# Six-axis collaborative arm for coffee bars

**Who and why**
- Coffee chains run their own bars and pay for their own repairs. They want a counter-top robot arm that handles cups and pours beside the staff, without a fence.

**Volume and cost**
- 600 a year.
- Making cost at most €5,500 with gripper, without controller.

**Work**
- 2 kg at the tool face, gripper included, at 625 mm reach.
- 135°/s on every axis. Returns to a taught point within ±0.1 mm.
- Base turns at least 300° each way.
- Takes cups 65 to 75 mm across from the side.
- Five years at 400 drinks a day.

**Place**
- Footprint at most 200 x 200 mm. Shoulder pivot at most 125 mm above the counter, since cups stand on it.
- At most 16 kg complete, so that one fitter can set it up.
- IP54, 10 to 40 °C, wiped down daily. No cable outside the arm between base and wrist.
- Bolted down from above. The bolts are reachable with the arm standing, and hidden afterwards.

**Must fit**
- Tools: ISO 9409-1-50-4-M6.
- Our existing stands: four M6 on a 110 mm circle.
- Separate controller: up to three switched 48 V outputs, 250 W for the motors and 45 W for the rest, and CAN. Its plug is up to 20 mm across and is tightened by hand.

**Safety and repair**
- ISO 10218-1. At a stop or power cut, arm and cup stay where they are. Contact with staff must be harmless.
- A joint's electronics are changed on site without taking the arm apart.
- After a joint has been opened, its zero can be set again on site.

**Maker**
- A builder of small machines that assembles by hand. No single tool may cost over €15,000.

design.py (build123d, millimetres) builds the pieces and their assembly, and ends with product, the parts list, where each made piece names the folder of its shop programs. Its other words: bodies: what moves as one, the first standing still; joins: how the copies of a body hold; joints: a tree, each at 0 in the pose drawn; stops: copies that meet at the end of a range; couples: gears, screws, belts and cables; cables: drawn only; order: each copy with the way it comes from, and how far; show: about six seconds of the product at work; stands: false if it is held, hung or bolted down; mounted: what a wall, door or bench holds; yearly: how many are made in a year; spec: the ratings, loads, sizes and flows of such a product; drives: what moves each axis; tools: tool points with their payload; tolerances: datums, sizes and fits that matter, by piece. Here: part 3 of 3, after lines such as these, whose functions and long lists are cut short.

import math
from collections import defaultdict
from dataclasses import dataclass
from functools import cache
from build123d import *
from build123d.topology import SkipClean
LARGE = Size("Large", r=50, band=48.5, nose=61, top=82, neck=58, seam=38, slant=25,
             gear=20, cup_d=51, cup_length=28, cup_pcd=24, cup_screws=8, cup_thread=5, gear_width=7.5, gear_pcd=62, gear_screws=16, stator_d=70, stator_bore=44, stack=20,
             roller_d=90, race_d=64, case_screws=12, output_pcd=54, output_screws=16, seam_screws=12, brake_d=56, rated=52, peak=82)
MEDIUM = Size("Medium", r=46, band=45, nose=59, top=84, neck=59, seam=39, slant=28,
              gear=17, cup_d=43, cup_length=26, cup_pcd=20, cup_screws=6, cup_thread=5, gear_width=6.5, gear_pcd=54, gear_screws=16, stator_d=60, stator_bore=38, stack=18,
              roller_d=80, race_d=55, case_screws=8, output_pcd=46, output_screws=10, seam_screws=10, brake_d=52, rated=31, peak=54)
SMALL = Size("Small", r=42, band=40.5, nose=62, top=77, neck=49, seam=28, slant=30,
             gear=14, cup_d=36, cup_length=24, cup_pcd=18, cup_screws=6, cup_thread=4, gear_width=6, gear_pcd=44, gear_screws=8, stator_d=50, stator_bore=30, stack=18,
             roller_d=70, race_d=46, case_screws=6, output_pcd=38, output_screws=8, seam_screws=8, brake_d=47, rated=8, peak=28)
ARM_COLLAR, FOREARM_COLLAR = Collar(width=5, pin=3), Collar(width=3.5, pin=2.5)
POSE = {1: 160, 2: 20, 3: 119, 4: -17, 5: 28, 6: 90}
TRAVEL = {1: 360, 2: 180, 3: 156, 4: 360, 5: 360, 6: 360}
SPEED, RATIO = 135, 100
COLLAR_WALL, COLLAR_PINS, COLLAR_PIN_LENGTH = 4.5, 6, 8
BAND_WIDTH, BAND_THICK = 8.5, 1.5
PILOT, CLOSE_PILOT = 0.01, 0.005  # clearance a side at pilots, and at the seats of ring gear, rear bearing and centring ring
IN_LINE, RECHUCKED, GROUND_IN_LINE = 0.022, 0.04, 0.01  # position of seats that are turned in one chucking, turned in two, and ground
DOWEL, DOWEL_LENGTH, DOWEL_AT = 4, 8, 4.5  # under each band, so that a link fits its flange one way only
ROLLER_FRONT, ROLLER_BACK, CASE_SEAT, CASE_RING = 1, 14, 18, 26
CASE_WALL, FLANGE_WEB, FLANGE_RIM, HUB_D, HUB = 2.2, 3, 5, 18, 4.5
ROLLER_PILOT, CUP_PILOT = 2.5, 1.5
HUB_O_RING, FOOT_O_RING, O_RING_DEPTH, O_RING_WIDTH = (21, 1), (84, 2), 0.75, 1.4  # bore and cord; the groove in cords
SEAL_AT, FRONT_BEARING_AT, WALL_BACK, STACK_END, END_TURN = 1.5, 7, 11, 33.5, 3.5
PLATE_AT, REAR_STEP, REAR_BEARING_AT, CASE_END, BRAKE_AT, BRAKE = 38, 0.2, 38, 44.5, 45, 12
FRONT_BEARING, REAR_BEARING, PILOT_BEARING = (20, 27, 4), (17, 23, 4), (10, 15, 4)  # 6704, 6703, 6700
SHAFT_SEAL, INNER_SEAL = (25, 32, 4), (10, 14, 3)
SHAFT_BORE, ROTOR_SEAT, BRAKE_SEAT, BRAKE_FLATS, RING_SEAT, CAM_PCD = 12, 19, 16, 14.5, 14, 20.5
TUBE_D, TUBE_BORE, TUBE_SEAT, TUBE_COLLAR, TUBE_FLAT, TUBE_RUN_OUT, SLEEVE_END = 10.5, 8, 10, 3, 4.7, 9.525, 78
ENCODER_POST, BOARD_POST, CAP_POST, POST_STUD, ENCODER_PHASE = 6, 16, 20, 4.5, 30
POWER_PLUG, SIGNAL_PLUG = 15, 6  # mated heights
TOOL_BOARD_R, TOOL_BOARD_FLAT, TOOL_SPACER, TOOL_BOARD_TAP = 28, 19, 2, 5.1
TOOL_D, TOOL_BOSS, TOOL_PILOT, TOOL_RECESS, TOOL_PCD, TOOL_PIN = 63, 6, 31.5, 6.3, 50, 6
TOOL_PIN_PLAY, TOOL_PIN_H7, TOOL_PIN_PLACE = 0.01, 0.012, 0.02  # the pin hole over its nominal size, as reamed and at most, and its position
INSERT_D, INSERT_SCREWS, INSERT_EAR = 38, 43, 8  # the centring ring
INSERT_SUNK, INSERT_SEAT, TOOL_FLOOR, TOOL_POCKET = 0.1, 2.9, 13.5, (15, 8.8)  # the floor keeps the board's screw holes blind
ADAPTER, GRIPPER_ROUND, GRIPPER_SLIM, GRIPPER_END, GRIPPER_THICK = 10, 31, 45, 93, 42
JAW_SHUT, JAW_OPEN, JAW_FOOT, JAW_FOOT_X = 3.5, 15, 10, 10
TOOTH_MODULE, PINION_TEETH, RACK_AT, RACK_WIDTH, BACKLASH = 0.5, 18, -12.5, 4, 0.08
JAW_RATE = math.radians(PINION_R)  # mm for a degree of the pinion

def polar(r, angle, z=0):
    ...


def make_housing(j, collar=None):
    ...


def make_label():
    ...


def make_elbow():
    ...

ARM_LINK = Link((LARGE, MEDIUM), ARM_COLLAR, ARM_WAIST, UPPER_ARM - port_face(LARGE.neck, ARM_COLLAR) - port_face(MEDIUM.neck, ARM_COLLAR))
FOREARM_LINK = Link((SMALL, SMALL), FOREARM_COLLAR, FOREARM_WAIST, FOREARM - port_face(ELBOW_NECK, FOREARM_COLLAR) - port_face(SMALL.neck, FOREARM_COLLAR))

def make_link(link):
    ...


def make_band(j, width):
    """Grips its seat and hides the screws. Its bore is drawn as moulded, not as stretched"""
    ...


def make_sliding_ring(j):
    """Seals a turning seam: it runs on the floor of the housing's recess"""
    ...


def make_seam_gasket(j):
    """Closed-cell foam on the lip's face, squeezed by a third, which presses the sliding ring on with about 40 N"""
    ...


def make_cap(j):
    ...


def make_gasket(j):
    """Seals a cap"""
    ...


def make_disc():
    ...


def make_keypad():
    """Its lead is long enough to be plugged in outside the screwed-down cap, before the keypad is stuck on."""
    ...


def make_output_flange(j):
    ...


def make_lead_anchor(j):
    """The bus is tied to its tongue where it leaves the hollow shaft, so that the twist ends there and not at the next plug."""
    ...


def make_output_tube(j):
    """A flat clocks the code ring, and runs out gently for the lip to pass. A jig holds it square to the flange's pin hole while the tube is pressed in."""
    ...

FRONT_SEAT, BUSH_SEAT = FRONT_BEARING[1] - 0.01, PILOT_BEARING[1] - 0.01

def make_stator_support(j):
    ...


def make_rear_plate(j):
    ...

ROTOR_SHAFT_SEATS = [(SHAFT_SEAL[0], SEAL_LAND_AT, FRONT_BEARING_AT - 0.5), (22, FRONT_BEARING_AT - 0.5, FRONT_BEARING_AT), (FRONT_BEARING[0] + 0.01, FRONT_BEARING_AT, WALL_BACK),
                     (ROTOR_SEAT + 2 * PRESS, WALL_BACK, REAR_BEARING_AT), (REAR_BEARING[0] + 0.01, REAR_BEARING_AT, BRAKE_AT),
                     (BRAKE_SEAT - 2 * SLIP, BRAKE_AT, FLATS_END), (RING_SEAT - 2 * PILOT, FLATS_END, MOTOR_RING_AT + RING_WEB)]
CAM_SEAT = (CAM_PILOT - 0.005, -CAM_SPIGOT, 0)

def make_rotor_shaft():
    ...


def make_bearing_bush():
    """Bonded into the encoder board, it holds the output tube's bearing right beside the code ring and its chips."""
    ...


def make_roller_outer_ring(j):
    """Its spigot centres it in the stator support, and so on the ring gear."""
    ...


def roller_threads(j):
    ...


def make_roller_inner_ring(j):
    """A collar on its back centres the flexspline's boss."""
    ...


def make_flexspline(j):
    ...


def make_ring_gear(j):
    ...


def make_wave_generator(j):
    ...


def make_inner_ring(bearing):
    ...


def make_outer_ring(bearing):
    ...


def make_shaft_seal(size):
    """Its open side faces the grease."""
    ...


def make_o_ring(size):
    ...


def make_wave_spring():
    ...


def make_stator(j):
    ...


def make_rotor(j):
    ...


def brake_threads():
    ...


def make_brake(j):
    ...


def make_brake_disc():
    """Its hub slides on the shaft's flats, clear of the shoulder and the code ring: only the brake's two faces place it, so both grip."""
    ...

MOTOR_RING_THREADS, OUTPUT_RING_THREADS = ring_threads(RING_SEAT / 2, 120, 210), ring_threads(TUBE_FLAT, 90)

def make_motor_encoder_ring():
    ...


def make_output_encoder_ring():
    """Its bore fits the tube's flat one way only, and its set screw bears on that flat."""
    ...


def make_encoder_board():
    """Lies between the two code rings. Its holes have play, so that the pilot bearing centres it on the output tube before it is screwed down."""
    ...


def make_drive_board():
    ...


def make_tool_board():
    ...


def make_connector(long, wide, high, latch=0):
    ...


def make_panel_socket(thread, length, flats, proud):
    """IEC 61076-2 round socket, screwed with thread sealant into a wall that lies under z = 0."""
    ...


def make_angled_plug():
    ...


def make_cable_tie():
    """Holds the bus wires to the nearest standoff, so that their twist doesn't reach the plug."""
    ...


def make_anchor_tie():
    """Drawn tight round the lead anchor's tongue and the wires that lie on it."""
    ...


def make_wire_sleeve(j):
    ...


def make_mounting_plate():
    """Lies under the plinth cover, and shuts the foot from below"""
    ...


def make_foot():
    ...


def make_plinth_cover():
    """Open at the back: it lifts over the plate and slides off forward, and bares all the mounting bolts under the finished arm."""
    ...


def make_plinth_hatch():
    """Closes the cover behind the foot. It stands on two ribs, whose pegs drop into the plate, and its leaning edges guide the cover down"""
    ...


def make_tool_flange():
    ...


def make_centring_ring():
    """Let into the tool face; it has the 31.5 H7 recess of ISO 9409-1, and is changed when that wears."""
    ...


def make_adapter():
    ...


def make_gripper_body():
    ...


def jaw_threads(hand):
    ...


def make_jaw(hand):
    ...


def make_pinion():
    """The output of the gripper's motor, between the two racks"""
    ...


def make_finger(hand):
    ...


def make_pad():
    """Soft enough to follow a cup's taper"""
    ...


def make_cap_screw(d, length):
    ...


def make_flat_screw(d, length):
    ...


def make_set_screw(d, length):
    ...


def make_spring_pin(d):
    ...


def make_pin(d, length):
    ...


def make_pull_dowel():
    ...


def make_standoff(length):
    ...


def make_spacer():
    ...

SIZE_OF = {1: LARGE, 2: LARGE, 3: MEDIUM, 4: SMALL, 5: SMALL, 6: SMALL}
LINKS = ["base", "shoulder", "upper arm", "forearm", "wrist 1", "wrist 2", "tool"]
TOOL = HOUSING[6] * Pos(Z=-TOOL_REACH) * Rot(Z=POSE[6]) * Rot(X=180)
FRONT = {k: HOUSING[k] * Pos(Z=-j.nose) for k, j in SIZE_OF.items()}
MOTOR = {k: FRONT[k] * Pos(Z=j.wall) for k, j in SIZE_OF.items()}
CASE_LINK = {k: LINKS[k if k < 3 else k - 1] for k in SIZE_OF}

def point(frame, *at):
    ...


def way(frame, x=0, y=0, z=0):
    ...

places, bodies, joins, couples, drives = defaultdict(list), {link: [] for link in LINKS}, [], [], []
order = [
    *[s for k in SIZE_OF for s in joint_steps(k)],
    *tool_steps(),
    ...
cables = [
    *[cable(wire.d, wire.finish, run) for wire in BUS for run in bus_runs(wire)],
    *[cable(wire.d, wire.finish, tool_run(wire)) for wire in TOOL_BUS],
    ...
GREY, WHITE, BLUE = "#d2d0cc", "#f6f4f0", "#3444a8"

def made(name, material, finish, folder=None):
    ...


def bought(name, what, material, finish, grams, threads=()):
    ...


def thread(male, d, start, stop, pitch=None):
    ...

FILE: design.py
def threads_of(patterns):
    return [thread(False, holes.tap, point(p), point(p, 0, 0, -holes.tap_depth)) for holes in patterns for p in holes.places]


def o_ring_piece(name, size):
    return {name: {"bought": f"ORING {size[0]}x{size[1]}"}}


def sized_pieces(j, motor, brake, grams):
    n, grams = j.name, iter(grams)
    gear, roller = f"strain wave reducer set, cup type, high-torque series, size {j.gear}, {RATIO}:1", f"crossed roller bearing {j.roller_d} x 13, sealed, with mounting holes and pilots for a size {j.gear} set"
    motor, brake = f"frameless brushless motor {j.stator_d} x {j.stack}, 48 V, {motor}", f"spring-applied disc brake {j.brake_d} x {BRAKE}, 48 V 3 W, {brake} Nm"
    return {
        **made(f"{n} cap", "ABS", f"{'#b9b5b3' if j is SMALL else WHITE} plastic"),
        **made(f"{n} gasket", "foam", f"{GREY} rubber"),
        **made(f"{n} seam gasket", "foam", "black rubber"),
        **made(f"{n} band", "silicone", f"{BLUE} plastic"),
        **made(f"{n} sliding ring", "acetal (POM)", "white plastic"),
        **made(f"{n} output flange", "aluminium 7075-T6", "aluminium"),
        **made(f"{n} output tube", "alloy steel 42CrMo4", "steel"),
        **made(f"{n} lead anchor", "stainless steel 304", "steel"),
        **made(f"{n} stator support", "aluminium 6061-T6", "aluminium"),
        **made(f"{n} rear plate", "aluminium 6061-T6", "aluminium"),
        **bought(f"{n} output bearing outer ring", roller, "bearing steel 100Cr6", "steel", next(grams)),
        **bought(f"{n} output bearing inner ring", roller, "bearing steel 100Cr6", "steel", next(grams), threads_of(roller_threads(j))),
        **bought(f"{n} ring gear", gear, "ductile iron", "blackened steel", next(grams)),
        **bought(f"{n} flexspline", gear, "alloy steel 42CrMo4", "steel", next(grams)),
        **bought(f"{n} wave generator", gear, "bearing steel 100Cr6", "steel", next(grams)),
        **bought(f"{n} stator", motor, "electrical steel M270-35A", "copper", next(grams)),
        **bought(f"{n} rotor", motor, "steel C45", "blackened steel", next(grams)),
        **bought(f"{n} brake", brake, "steel C45", "zinc steel", next(grams), threads_of(brake_threads())),
        **bought(f"{n} brake disc", brake, "steel C45", "blackened steel", 11),
        **bought(f"{n} wire sleeve", f"polyamide sleeving 7.8 x 0.3, {FLANGE_WEB + 1 + j.wall + SLEEVE_END} long", "PA6", "white plastic", 1),
        **o_ring_piece(f"{n} O-ring", j.o_ring),
    }


def bearing_pieces(name, number, size, grams):
    what = f"ball bearing {number} {size[0]} x {size[1]} x {size[2]}"
    return {**bought(f"{name} inner ring", what, "bearing steel 100Cr6", "steel", 0.4 * grams), **bought(f"{name} outer ring", what, "bearing steel 100Cr6", "steel", 0.6 * grams)}


def standoff(name, length):
    return bought(name, f"hexagon standoff M2.5 x {length}, male-female", "brass C360", "brass", round(0.16 * length, 1),
                  [thread(True, 2.5, [0, 0, 0], [0, 0, -POST_STUD]), thread(False, 2.5, [0, 0, length], [0, 0, length - 5])])


pieces = {
    **made("Mounting plate", "aluminium 6061-T6", "aluminium"),
    **made("Plinth cover", "ABS", f"{WHITE} plastic"),
    **made("Plinth hatch", "ABS", f"{WHITE} plastic"),
    **made("Finger pad", "rubber EPDM", "black rubber"),
    **{k: v for name in ("Foot", "Base housing", "Shoulder housing", "Upper arm", "Elbow housing") for k, v in made(name, "aluminium A356", f"{GREY} paint").items()},
    **{k: v for name in ("Elbow", "Forearm", "Forearm housing", "Wrist housing") for k, v in made(name, "aluminium A356", f"{WHITE} paint").items()},
    **{k: v for name in ("Lower arm band", "Upper arm band", "Forearm band") for k, v in made(name, "silicone", f"{BLUE} plastic").items()},
    **made("White disc", "PC", f"{WHITE} plastic", "cap_disc"),
    **made("Grey disc", "PC", "#b9b5b3 plastic", "cap_disc"),
    **made("Rotor shaft", "alloy steel 42CrMo4", "steel"),
    **made("Bearing bush", "aluminium 6061-T6", "aluminium"),
    **made("Drive board", "FR4", "green plastic"),
    **made("Tool board", "FR4", "green plastic"),
    **made("Tool flange", "aluminium 6061-T6", "aluminium"),
    **made("Centring ring", "aluminium 6061-T6", "aluminium"),
    **{k: v for name in ("Gripper adapter", "Left finger", "Right finger") for k, v in made(name, "aluminium 6061-T6", "#2a2c2e anodised").items()},
    **sized_pieces(LARGE, "220 W, 0.94 Nm, peak 1.3 Nm at 7.5 A", 1.1, (273, 277, 92, 30, 80, 298, 90, 150)),
    **sized_pieces(MEDIUM, "120 W, 0.51 Nm, peak 0.9 Nm at 5.5 A", 0.5, (229, 199, 59, 23, 48, 200, 76, 125)),
    **sized_pieces(SMALL, "45 W, 0.19 Nm, peak 0.5 Nm at 3 A", 0.3, (186, 137, 39, 19, 29, 146, 52, 100)),
    **bearing_pieces("Front bearing", "6704-2Z C3", FRONT_BEARING, 6),
    **bearing_pieces("Rear bearing", "6703-2Z", REAR_BEARING, 4),
    **bearing_pieces("Pilot bearing", "6700-2Z", PILOT_BEARING, 2),
    **bought("Shaft seal", "radial shaft seal 25 x 32 x 4, NBR, one springless lip", "rubber NBR", "black rubber", 2),
    **bought("Inner seal", "radial shaft seal 10 x 14 x 3, NBR, one springless lip", "rubber NBR", "black rubber", 0.5),
    **o_ring_piece("Hub O-ring", HUB_O_RING),
    **o_ring_piece("Foot O-ring", FOOT_O_RING),
    **bought("Wave spring", "wave spring 23 x 19, free height 2.6", "spring steel", "steel", 0.5),
    **bought("Encoder board", "dual magnetic encoder reading board, 3.3 V, 19 bit absolute with two heads, and 16 bit", "FR4", "blue plastic", 6),
    **bought("Motor encoder ring", "magnetic code ring 32 x 14 on its hub", "aluminium 6061-T6", "dark grey plastic", 8, threads_of(MOTOR_RING_THREADS)),
    **bought("Output encoder ring", "magnetic code ring 32 x 10 on its hub, D-bore", "aluminium 6061-T6", "dark grey plastic", 8.5, threads_of(OUTPUT_RING_THREADS)),
    **standoff("Encoder standoff", ENCODER_POST),
    **standoff("Board standoff", BOARD_POST),
    **standoff("Cap standoff", CAP_POST),
    **bought("Rating label", "self-adhesive film label 40 x 66", "PET", "#e9eaee plastic", 0.7),
    **bought("Cable tie", "cable tie 2.5 x 100, cut off", "PA6", "black plastic", 0.2),
    **bought("Anchor tie", "cable tie 2.5 x 100, cut off", "PA6", "black plastic", 0.1),
    **bought("Seam dowel", f"dowel pin {DOWEL} m6 x {DOWEL_LENGTH}, tapped M2 for a puller", "bearing steel 100Cr6", "steel", 0.7),
    **bought("Spacer", f"spacer 2.7 x 5 x {TOOL_SPACER}", "PA6", "white plastic", 0.1),
    **bought("Bus connector", "Molex Nano-Fit 1 x 2 connector, header with keyed plug, 8 A", "PA6", "black plastic", 0.6),
    **bought("Control connector", "Molex Pico-Clasp connector, 6 poles, header with keyed locking plug, 50 V 1 A", "PA6", "white plastic", 0.2),
    **bought("Motor connector", "Molex Nano-Fit 1 x 3 connector, header with keyed plug, 8 A", "PA6", "black plastic", 0.8),
    **bought("Brake connector", "JST SH connector, 2 poles, header with keyed plug, 1 A", "PA6", "white plastic", 0.1),
    **bought("Keypad connector", "JST SH connector, 4 poles, header with keyed plug, 1 A", "PA6", "white plastic", 0.1),
    **bought("Encoder connector", "JST SH connector, 6 poles, header with keyed plug, 1 A", "PA6", "white plastic", 0.2),
    **bought("Tool io connector", "JST SH connector, 8 poles, header with keyed plug, 1 A", "PA6", "white plastic", 0.2),
    **bought("Tool bus connector", "Molex Pico-Clasp connector, 6 poles, header with keyed locking plug, 50 V 1 A", "PA6", "white plastic", 0.2),
    **bought("Base socket", "M12 hybrid panel connector, 48 V, 2 contacts of 12 A and 4 of 1 A", "brass C360", "nickel", 16, [thread(True, 12, [0, 0, 0], [0, 0, -10], 1)]),
    **bought("Tool socket", "M8 panel connector, 8 poles, 24 V 1.5 A", "brass C360", "nickel", 5, [thread(True, 8, [0, 0, 0], [0, 0, -8], 1), thread(True, 8, [0, 0, 2], [0, 0, 7], 1)]),
    **bought("Gripper plug", "M8 angled plug, 8 poles", "PVC", "black plastic", 6, [thread(False, 8, [0, 0, 2.5], [0, 0, 7], 1)]),
    **bought("Keypad", "self-adhesive membrane keypad 50, five keys and light ring, 3.3 V, with JST SH socket", "PC", "#2c3033 plastic", 6),
    **{k: v for name, grams, threads in (("Gripper body", 450, ()), ("Gripper pinion", 3, ()), ("Gripper left jaw", 25, threads_of(jaw_threads(1))), ("Gripper right jaw", 25, threads_of(jaw_threads(-1))))
       for k, v in bought(name, "parallel gripper rack servo actuator, 24 V 10 W, 50 N, stroke 37, with spring-applied holding brake", "aluminium 6061-T6", "#34383a paint", grams, threads).items()},
    **{name: {"bought": f"ISO4762 {name.split()[-1]}"} for name in places if name.startswith("Screw")},
    **{name: {"bought": f"ISO10642 {name.split()[-1]}"} for name in places if name.startswith("Flat screw")},
    **{name: {"bought": f"ISO4026 {name.split()[-1]}"} for name in places if name.startswith("Set screw")},
    **{k: v for c in (ARM_COLLAR, FOREARM_COLLAR)
       for k, v in bought(f"Spring pin {c.pin}", f"coiled spring pin ISO 8750 {c.pin} x {COLLAR_PIN_LENGTH}", "stainless spring steel 301", "steel", 0.3).items()},
    "Output pin": {"bought": "ISO2338 3x8"},
    "Module pin": {"bought": "ISO2338 3x8"},
    "Base pin": {"bought": "ISO2338 5x14"},
    "Tool pin": {"bought": "ISO2338 6x14"},
}


# ---------------------------------------------------------------- close tolerances, about the sizes as drawn

def close_fit(d, z0, z1, size, position=None):
    """The round seat of diameter d from z0 to z1."""
    return {"at": [0, d / 2, (z0 + z1) / 2], "size": size, **({"position": position} if position else {})}


def located(face, register, *features):
    """Datum A is the face through that point, and datum B the register."""
    return {"datums": [list(face), register["at"]], "features": [register, *features]}

def sized_tolerances(j):
    """The seats that centre the wave generator in the ring gear, and the bore that grips the output tube."""
    rear_pilot, rear = j.stator_d + 2 * REAR_STEP, (PLATE_AT, CASE_END)
    return {
        f"{j.name} stator support": {"features": [close_fit(j.pilot_d + 2 * PILOT, -j.cup_length, ROLLER_PILOT - j.cup_length, "JS6"),
                                                  close_fit(j.stator_d + 2 * CLOSE_PILOT, -j.gear_width, 0, "JS6"),
                                                  close_fit(FRONT_SEAT, FRONT_BEARING_AT, WALL_BACK, "JS6", IN_LINE),
                                                  close_fit(rear_pilot, *rear, "JS6", RECHUCKED)]},
        f"{j.name} rear plate": {"features": [close_fit(rear_pilot - 2 * PILOT, *rear, "js6"), close_fit(REAR_BEARING[1] + 2 * CLOSE_PILOT, *rear, "JS6", IN_LINE)]},
        f"{j.name} output flange": {"features": [close_fit(TUBE_SEAT, -FLANGE_WEB, HUB, "JS6")]},
    }


def tool_tolerances():
    """The pin hole is 6 H7, and keeps its distance from the centring ring's bore."""
    seat = (-TOOL_RECESS, -INSERT_SEAT)
    pin_hole = {"at": [TOOL_PCD / 2, 0, -INSERT_SEAT], "size": [-TOOL_PIN_PLAY, TOOL_PIN_H7 - TOOL_PIN_PLAY], "position": TOOL_PIN_PLACE}
    return {
        "Tool flange": located([0, TOOL_D / 2 - 2, 0], close_fit(INSERT_D + 2 * CLOSE_PILOT, *seat, "JS6"), pin_hole),
        "Centring ring": located([0, (INSERT_SCREWS + INSERT_EAR) / 2 - 1, -INSERT_SEAT], close_fit(INSERT_D, *seat, "h6"), close_fit(TOOL_PILOT, *seat, "H7", IN_LINE)),
    }


tolerances = {
    **sized_tolerances(LARGE),
    **sized_tolerances(MEDIUM),
    **sized_tolerances(SMALL),
    **tool_tolerances(),
    "Rotor shaft": located(polar(CAM_PCD / 2, 45), close_fit(*ROTOR_SHAFT_SEATS[2], "h6"), close_fit(*CAM_SEAT, "js5", GROUND_IN_LINE)),
    "Bearing bush": {"features": [close_fit(BUSH_SEAT, 0, PILOT_BEARING[2], "JS6")]},
}


def copies(piece, shape):
    return [place * shape for place in places[piece]]


if __name__ == "__main__":
    assembly = Compound(children=[
        *copies("Mounting plate", make_mounting_plate()),  # Mounting plate
        *copies("Plinth cover", make_plinth_cover()),  # Plinth cover
        *copies("Plinth hatch", make_plinth_hatch()),  # Plinth hatch
        *copies("Foot", make_foot()),  # Foot
        *copies("Foot O-ring", make_o_ring(FOOT_O_RING)),  # Foot O-ring
        *copies("Rating label", make_label()),  # Rating label
        *copies("Base housing", make_housing(LARGE)),  # Base housing
        *copies("Shoulder housing", make_housing(LARGE, ARM_COLLAR)),  # Shoulder housing
        *copies("Upper arm", make_link(ARM_LINK)),  # Upper arm
        *copies("Elbow housing", make_housing(MEDIUM, ARM_COLLAR)),  # Elbow housing
        *copies("Elbow", make_elbow()),  # Elbow
        *copies("Forearm", make_link(FOREARM_LINK)),  # Forearm
        *copies("Forearm housing", make_housing(SMALL, FOREARM_COLLAR)),  # Forearm housing
        *copies("Wrist housing", make_housing(SMALL)),  # Wrist housing
        *copies("Tool flange", make_tool_flange()),  # Tool flange
        *copies("Centring ring", make_centring_ring()),  # Centring ring
        *copies("Lower arm band", make_band(LARGE, ARM_COLLAR.width)),  # Lower arm band
        *copies("Upper arm band", make_band(MEDIUM, ARM_COLLAR.width)),  # Upper arm band
        *copies("Forearm band", make_band(SMALL, FOREARM_COLLAR.width)),  # Forearm band
        *copies("White disc", make_disc()),  # White disc
        *copies("Grey disc", make_disc()),  # Grey disc
        *copies("Keypad", make_keypad()),  # Keypad
        *copies("Large cap", make_cap(LARGE)),  # Large cap
        *copies("Large gasket", make_gasket(LARGE)),  # Large gasket
        *copies("Large band", make_band(LARGE, BAND_WIDTH)),  # Large band
        *copies("Large sliding ring", make_sliding_ring(LARGE)),  # Large sliding ring
        *copies("Large seam gasket", make_seam_gasket(LARGE)),  # Large seam gasket
        *copies("Large O-ring", make_o_ring(LARGE.o_ring)),  # Large O-ring
        *copies("Large output flange", make_output_flange(LARGE)),  # Large output flange
        *copies("Large output tube", make_output_tube(LARGE)),  # Large output tube
        *copies("Large lead anchor", make_lead_anchor(LARGE)),  # Large lead anchor
        *copies("Large stator support", make_stator_support(LARGE)),  # Large stator support
        *copies("Large rear plate", make_rear_plate(LARGE)),  # Large rear plate
        *copies("Large output bearing outer ring", make_roller_outer_ring(LARGE)),  # Large output bearing outer ring
        *copies("Large output bearing inner ring", make_roller_inner_ring(LARGE)),  # Large output bearing inner ring
        *copies("Large ring gear", make_ring_gear(LARGE)),  # Large ring gear
        *copies("Large flexspline", make_flexspline(LARGE)),  # Large flexspline
        *copies("Large wave generator", make_wave_generator(LARGE)),  # Large wave generator
        *copies("Large stator", make_stator(LARGE)),  # Large stator
        *copies("Large rotor", make_rotor(LARGE)),  # Large rotor
        *copies("Large brake", make_brake(LARGE)),  # Large brake
        *copies("Large brake disc", make_brake_disc()),  # Large brake disc
        *copies("Large wire sleeve", make_wire_sleeve(LARGE)),  # Large wire sleeve
        *copies("Medium cap", make_cap(MEDIUM)),  # Medium cap
        *copies("Medium gasket", make_gasket(MEDIUM)),  # Medium gasket
        *copies("Medium band", make_band(MEDIUM, BAND_WIDTH)),  # Medium band
        *copies("Medium sliding ring", make_sliding_ring(MEDIUM)),  # Medium sliding ring
        *copies("Medium seam gasket", make_seam_gasket(MEDIUM)),  # Medium seam gasket
        *copies("Medium O-ring", make_o_ring(MEDIUM.o_ring)),  # Medium O-ring
        *copies("Medium output flange", make_output_flange(MEDIUM)),  # Medium output flange
        *copies("Medium output tube", make_output_tube(MEDIUM)),  # Medium output tube
        *copies("Medium lead anchor", make_lead_anchor(MEDIUM)),  # Medium lead anchor
        *copies("Medium stator support", make_stator_support(MEDIUM)),  # Medium stator support
        *copies("Medium rear plate", make_rear_plate(MEDIUM)),  # Medium rear plate
        *copies("Medium output bearing outer ring", make_roller_outer_ring(MEDIUM)),  # Medium output bearing outer ring
        *copies("Medium output bearing inner ring", make_roller_inner_ring(MEDIUM)),  # Medium output bearing inner ring
        *copies("Medium ring gear", make_ring_gear(MEDIUM)),  # Medium ring gear
        *copies("Medium flexspline", make_flexspline(MEDIUM)),  # Medium flexspline
        *copies("Medium wave generator", make_wave_generator(MEDIUM)),  # Medium wave generator
        *copies("Medium stator", make_stator(MEDIUM)),  # Medium stator
        *copies("Medium rotor", make_rotor(MEDIUM)),  # Medium rotor
        *copies("Medium brake", make_brake(MEDIUM)),  # Medium brake
        *copies("Medium brake disc", make_brake_disc()),  # Medium brake disc
        *copies("Medium wire sleeve", make_wire_sleeve(MEDIUM)),  # Medium wire sleeve
        *copies("Small cap", make_cap(SMALL)),  # Small cap
        *copies("Small gasket", make_gasket(SMALL)),  # Small gasket
        *copies("Small band", make_band(SMALL, BAND_WIDTH)),  # Small band
        *copies("Small sliding ring", make_sliding_ring(SMALL)),  # Small sliding ring
        *copies("Small seam gasket", make_seam_gasket(SMALL)),  # Small seam gasket
        *copies("Small O-ring", make_o_ring(SMALL.o_ring)),  # Small O-ring
        *copies("Small output flange", make_output_flange(SMALL)),  # Small output flange
        *copies("Small output tube", make_output_tube(SMALL)),  # Small output tube
        *copies("Small lead anchor", make_lead_anchor(SMALL)),  # Small lead anchor
        *copies("Small stator support", make_stator_support(SMALL)),  # Small stator support
        *copies("Small rear plate", make_rear_plate(SMALL)),  # Small rear plate
        *copies("Small output bearing outer ring", make_roller_outer_ring(SMALL)),  # Small output bearing outer ring
        *copies("Small output bearing inner ring", make_roller_inner_ring(SMALL)),  # Small output bearing inner ring
        *copies("Small ring gear", make_ring_gear(SMALL)),  # Small ring gear
        *copies("Small flexspline", make_flexspline(SMALL)),  # Small flexspline
        *copies("Small wave generator", make_wave_generator(SMALL)),  # Small wave generator
        *copies("Small stator", make_stator(SMALL)),  # Small stator
        *copies("Small rotor", make_rotor(SMALL)),  # Small rotor
        *copies("Small brake", make_brake(SMALL)),  # Small brake
        *copies("Small brake disc", make_brake_disc()),  # Small brake disc
        *copies("Small wire sleeve", make_wire_sleeve(SMALL)),  # Small wire sleeve
        *copies("Rotor shaft", make_rotor_shaft()),  # Rotor shaft
        *copies("Front bearing inner ring", make_inner_ring(FRONT_BEARING)),  # Front bearing inner ring
        *copies("Front bearing outer ring", make_outer_ring(FRONT_BEARING)),  # Front bearing outer ring
        *copies("Rear bearing inner ring", make_inner_ring(REAR_BEARING)),  # Rear bearing inner ring
        *copies("Rear bearing outer ring", make_outer_ring(REAR_BEARING)),  # Rear bearing outer ring
        *copies("Pilot bearing inner ring", make_inner_ring(PILOT_BEARING)),  # Pilot bearing inner ring
        *copies("Pilot bearing outer ring", make_outer_ring(PILOT_BEARING)),  # Pilot bearing outer ring
        *copies("Shaft seal", make_shaft_seal(SHAFT_SEAL)),  # Shaft seal
        *copies("Inner seal", make_shaft_seal(INNER_SEAL)),  # Inner seal
        *copies("Hub O-ring", make_o_ring(HUB_O_RING)),  # Hub O-ring
        *copies("Wave spring", make_wave_spring()),  # Wave spring
        *copies("Motor encoder ring", make_motor_encoder_ring()),  # Motor encoder ring
        *copies("Output encoder ring", make_output_encoder_ring()),  # Output encoder ring
        *copies("Encoder board", make_encoder_board()),  # Encoder board
        *copies("Bearing bush", make_bearing_bush()),  # Bearing bush
        *copies("Drive board", make_drive_board()),  # Drive board
        *copies("Tool board", make_tool_board()),  # Tool board
        *copies("Encoder standoff", make_standoff(ENCODER_POST)),  # Encoder standoff
        *copies("Board standoff", make_standoff(BOARD_POST)),  # Board standoff
        *copies("Cap standoff", make_standoff(CAP_POST)),  # Cap standoff
        *copies("Cable tie", make_cable_tie()),  # Cable tie
        *copies("Anchor tie", make_anchor_tie()),  # Anchor tie
        *copies("Spacer", make_spacer()),  # Spacer
        *copies("Bus connector", make_connector(3.5, 6, POWER_PLUG, 2.5)),  # Bus connector
        *copies("Control connector", make_connector(3, 8, SIGNAL_PLUG, 1.5)),  # Control connector
        *copies("Motor connector", make_connector(3.5, 8.5, POWER_PLUG, 2.5)),  # Motor connector
        *copies("Brake connector", make_connector(4, 3, SIGNAL_PLUG)),  # Brake connector
        *copies("Keypad connector", make_connector(6, 3, SIGNAL_PLUG)),  # Keypad connector
        *copies("Encoder connector", make_connector(8, 3, SIGNAL_PLUG)),  # Encoder connector
        *copies("Tool io connector", make_connector(3, 10, SIGNAL_PLUG)),  # Tool io connector
        *copies("Tool bus connector", make_connector(3, 8, SIGNAL_PLUG, 1.5)),  # Tool bus connector
        *copies("Base socket", make_panel_socket(12, 10, 15, 12)),  # Base socket
        *copies("Tool socket", make_panel_socket(8, 8, 10, 7)),  # Tool socket
        *copies("Gripper plug", make_angled_plug()),  # Gripper plug
        *copies("Gripper adapter", make_adapter()),  # Gripper adapter
        *copies("Gripper body", make_gripper_body()),  # Gripper body
        *copies("Gripper pinion", make_pinion()),  # Gripper pinion
        *copies("Gripper left jaw", make_jaw(1)),  # Gripper left jaw
        *copies("Gripper right jaw", make_jaw(-1)),  # Gripper right jaw
        *copies("Left finger", make_finger(-1)),  # Left finger
        *copies("Right finger", make_finger(1)),  # Right finger
        *copies("Finger pad", make_pad()),  # Finger pad
        *copies("Screw M2x8", make_cap_screw(2, 8)),  # Screw M2x8
        *copies("Screw M2.5x6", make_cap_screw(2.5, 6)),  # Screw M2.5x6
        *copies("Screw M2.5x8", make_cap_screw(2.5, 8)),  # Screw M2.5x8
        *copies("Screw M2.5x12", make_cap_screw(2.5, 12)),  # Screw M2.5x12
        *copies("Screw M3x10", make_cap_screw(3, 10)),  # Screw M3x10
        *copies("Screw M3x12", make_cap_screw(3, 12)),  # Screw M3x12
        *copies("Screw M3x20", make_cap_screw(3, 20)),  # Screw M3x20
        *copies("Screw M4x8", make_cap_screw(4, 8)),  # Screw M4x8
        *copies("Screw M4x16", make_cap_screw(4, 16)),  # Screw M4x16
        *copies("Screw M5x8", make_cap_screw(5, 8)),  # Screw M5x8
        *copies("Screw M6x10", make_cap_screw(6, 10)),  # Screw M6x10
        *copies("Flat screw M2.5x8", make_flat_screw(2.5, 8)),  # Flat screw M2.5x8
        *copies("Flat screw M3x8", make_flat_screw(3, 8)),  # Flat screw M3x8
        *copies("Flat screw M6x16", make_flat_screw(6, 16)),  # Flat screw M6x16
        *copies("Set screw M2x6", make_set_screw(2, 6)),  # Set screw M2x6
        *copies("Spring pin 3", make_spring_pin(ARM_COLLAR.pin)),  # Spring pin 3
        *copies("Spring pin 2.5", make_spring_pin(FOREARM_COLLAR.pin)),  # Spring pin 2.5
        *copies("Output pin", make_pin(3, 8)),  # Output pin
        *copies("Module pin", make_pin(3, 8)),  # Module pin
        *copies("Seam dowel", make_pull_dowel()),  # Seam dowel
        *copies("Base pin", make_pin(5, 14)),  # Base pin
        *copies("Tool pin", make_pin(TOOL_PIN, 14)),  # Tool pin
    ])

JAWS, SHUT, OPEN = {"left jaw": 1, "right jaw": -1}, -JAW_SHUT / JAW_RATE, JAW_OPEN / JAW_RATE

product = {
    "name": "Six-axis collaborative robot arm",
    "yearly": 600,
    "pieces": pieces,
    "tolerances": tolerances,
    "bodies": bodies,
    "joins": joins,
    # Each axis has its full travel; the controller keeps the links off each other and off the counter.
    "joints": [
        *[{"name": f"J{k}", "type": "hinge", "on": LINKS[k - 1], "moves": LINKS[k], "at": point(FRONT[k], 0, 0, (ROLLER_FRONT + ROLLER_BACK) / 2), "axis": way(FRONT[k], z=1),
           "range": [-TRAVEL[k] - POSE[k], TRAVEL[k] - POSE[k]]} for k in SIZE_OF],
        *[{"name": f"J{k} rotor", "type": "hinge", "on": CASE_LINK[k], "moves": f"rotor {k}", "at": point(MOTOR[k], 0, 0, SIZE_OF[k].stack_at), "axis": way(MOTOR[k], z=1)} for k in SIZE_OF],
        {"name": "grip", "type": "hinge", "on": "tool", "moves": "pinion", "at": point(TOOL, 0, 0, GRIPPER_END + RACK_AT - 4), "axis": way(TOOL, z=-1), "range": [SHUT, OPEN]},
        *[{"name": jaw, "type": "slide", "on": "tool", "moves": jaw, "at": point(TOOL, hand * JAW_FOOT_X, 0, GRIPPER_END - 4), "axis": way(TOOL, x=hand), "range": [-JAW_SHUT, JAW_OPEN]}
          for jaw, hand in JAWS.items()],
    ],
    "stops": [{"joint": "grip", "at": end, "between": ["Gripper left jaw-1", "Gripper body-1"]} for end in (SHUT, OPEN)],
    "couples": [*couples, *[{"follows": jaw, "drive": "grip", "ratio": JAW_RATE, "between": [f"Gripper {jaw}-1", "Gripper pinion-1"]} for jaw in JAWS]],
    "drives": [*drives, {"joint": "grip", "by": ["Gripper body-1", "Gripper pinion-1"], "rated": 0.45, "peak": 0.45, "speed": 320, "brake": True}],
    "tools": [{"on": "Tool flange-1", "at": point(TOOL), "payload_kg": 2}],
    # Three rails come from the 48 V supply of the controller (a box of its own, with their fuses), through the base socket and then from board to board.
    # Motor rail, 48 V, 5.2 A (250 W), which the controller's planning holds under 8 A in peaks: the red wire of 0.5 mm2; the black one is the 0 V of all rails.
    #   It feeds the bridges, and above 37 V holds one of each brake's two switches on. The stop button's first channel cuts it and empties it through the 10 ohm braking resistor,
    #   so that switch opens within 25 ms, also while a sinking arm feeds the rail. The braking clamp stays on the arm's side of the contactors, and each board has a suppressor diode.
    # Stop rail, 48 V, 0.45 A: the brown core. It alone feeds the brake coils and the gate drivers, and the motors can't feed back into it. The stop button's second channel cuts it.
    #   Either channel alone takes the torque off and closes the brakes without software. At each start the boards must read both rails dead, which shows up a short to the control rail.
    #   A hold-to-run button on the controller feeds it, and the motor rail through 1 kohm with the braking resistor off, to release a chosen joint's brake without drive power.
    # Control rail, 48 V, 0.4 A: the green core, which the grey CAN pair and two 0 V pins keep from the stop rail. It stays on at a stop, so the grip holds and the joints count their turns.
    #   At a mains failure the gripper's own brake holds. Joint and controller both store the turn count, and at each start it is checked against the absolute angle.
    # 12 V, 0.05 A, for the gate drivers: a step-down converter from the stop rail on each drive board. 3.3 V, 0.1 A, for logic and encoders: another, from the control rail.
    # 24 V, 0.5 A: a step-down converter from the control rail on the tool board, for the tool socket. A thin black core is that board's 0 V.
    # Motors (7.5, 5.5 and 3 A at their peak): three half bridges on the joint's drive board, each with its own shunt, by three orange wires of 0.5 mm2.
    # Brakes (48 V, 60 mA): two low-side switches in series, with a diode, on the same board, by the yellow pair.
    # Encoders: the board's SPI, by the blue six-core lead. Keypad: two pins of J6's board, by the white four-core lead.
    # Gripper: 24 V and RS485 from the tool board, by the violet eight-core lead to the tool socket and the black lead outside.
    "cables": cables,
    "order": order,
    "show": [
        {"move": {"J1": -24, "J2": -6, "J3": -14, "J4": -43, "J5": -14, "grip": OPEN}, "seconds": 0.8},
        {"move": {"J1": -6, "J2": 4, "J3": -16, "J4": -36, "J5": -32}, "seconds": 0.5},
        {"move": {"grip": 0}, "seconds": 0.5},
        {"move": {"J2": -5, "J3": -36, "J4": -65}, "seconds": 0.5},
        {"move": {"J1": 99, "J2": 18, "J3": -88, "J4": -94, "J5": -57}, "seconds": 1.2},
        {"move": {"J6": 80}, "seconds": 0.9},
        {"move": {"J6": 0}, "seconds": 0.9},
        {"move": {"J1": 0, "J2": 0, "J3": 0, "J4": 0, "J5": 0}, "seconds": 1.2},
    ],
    "stands": False,
    "mounted": ["Mounting plate-1"],
    "spec": {"grams": 11000 + 900 + 650, "volts": 48, "watts": 250, "ip": 54, "mates": [["Tool flange-1", "PCD 50"], ["Foot-1", "PCD 110"]]},
}
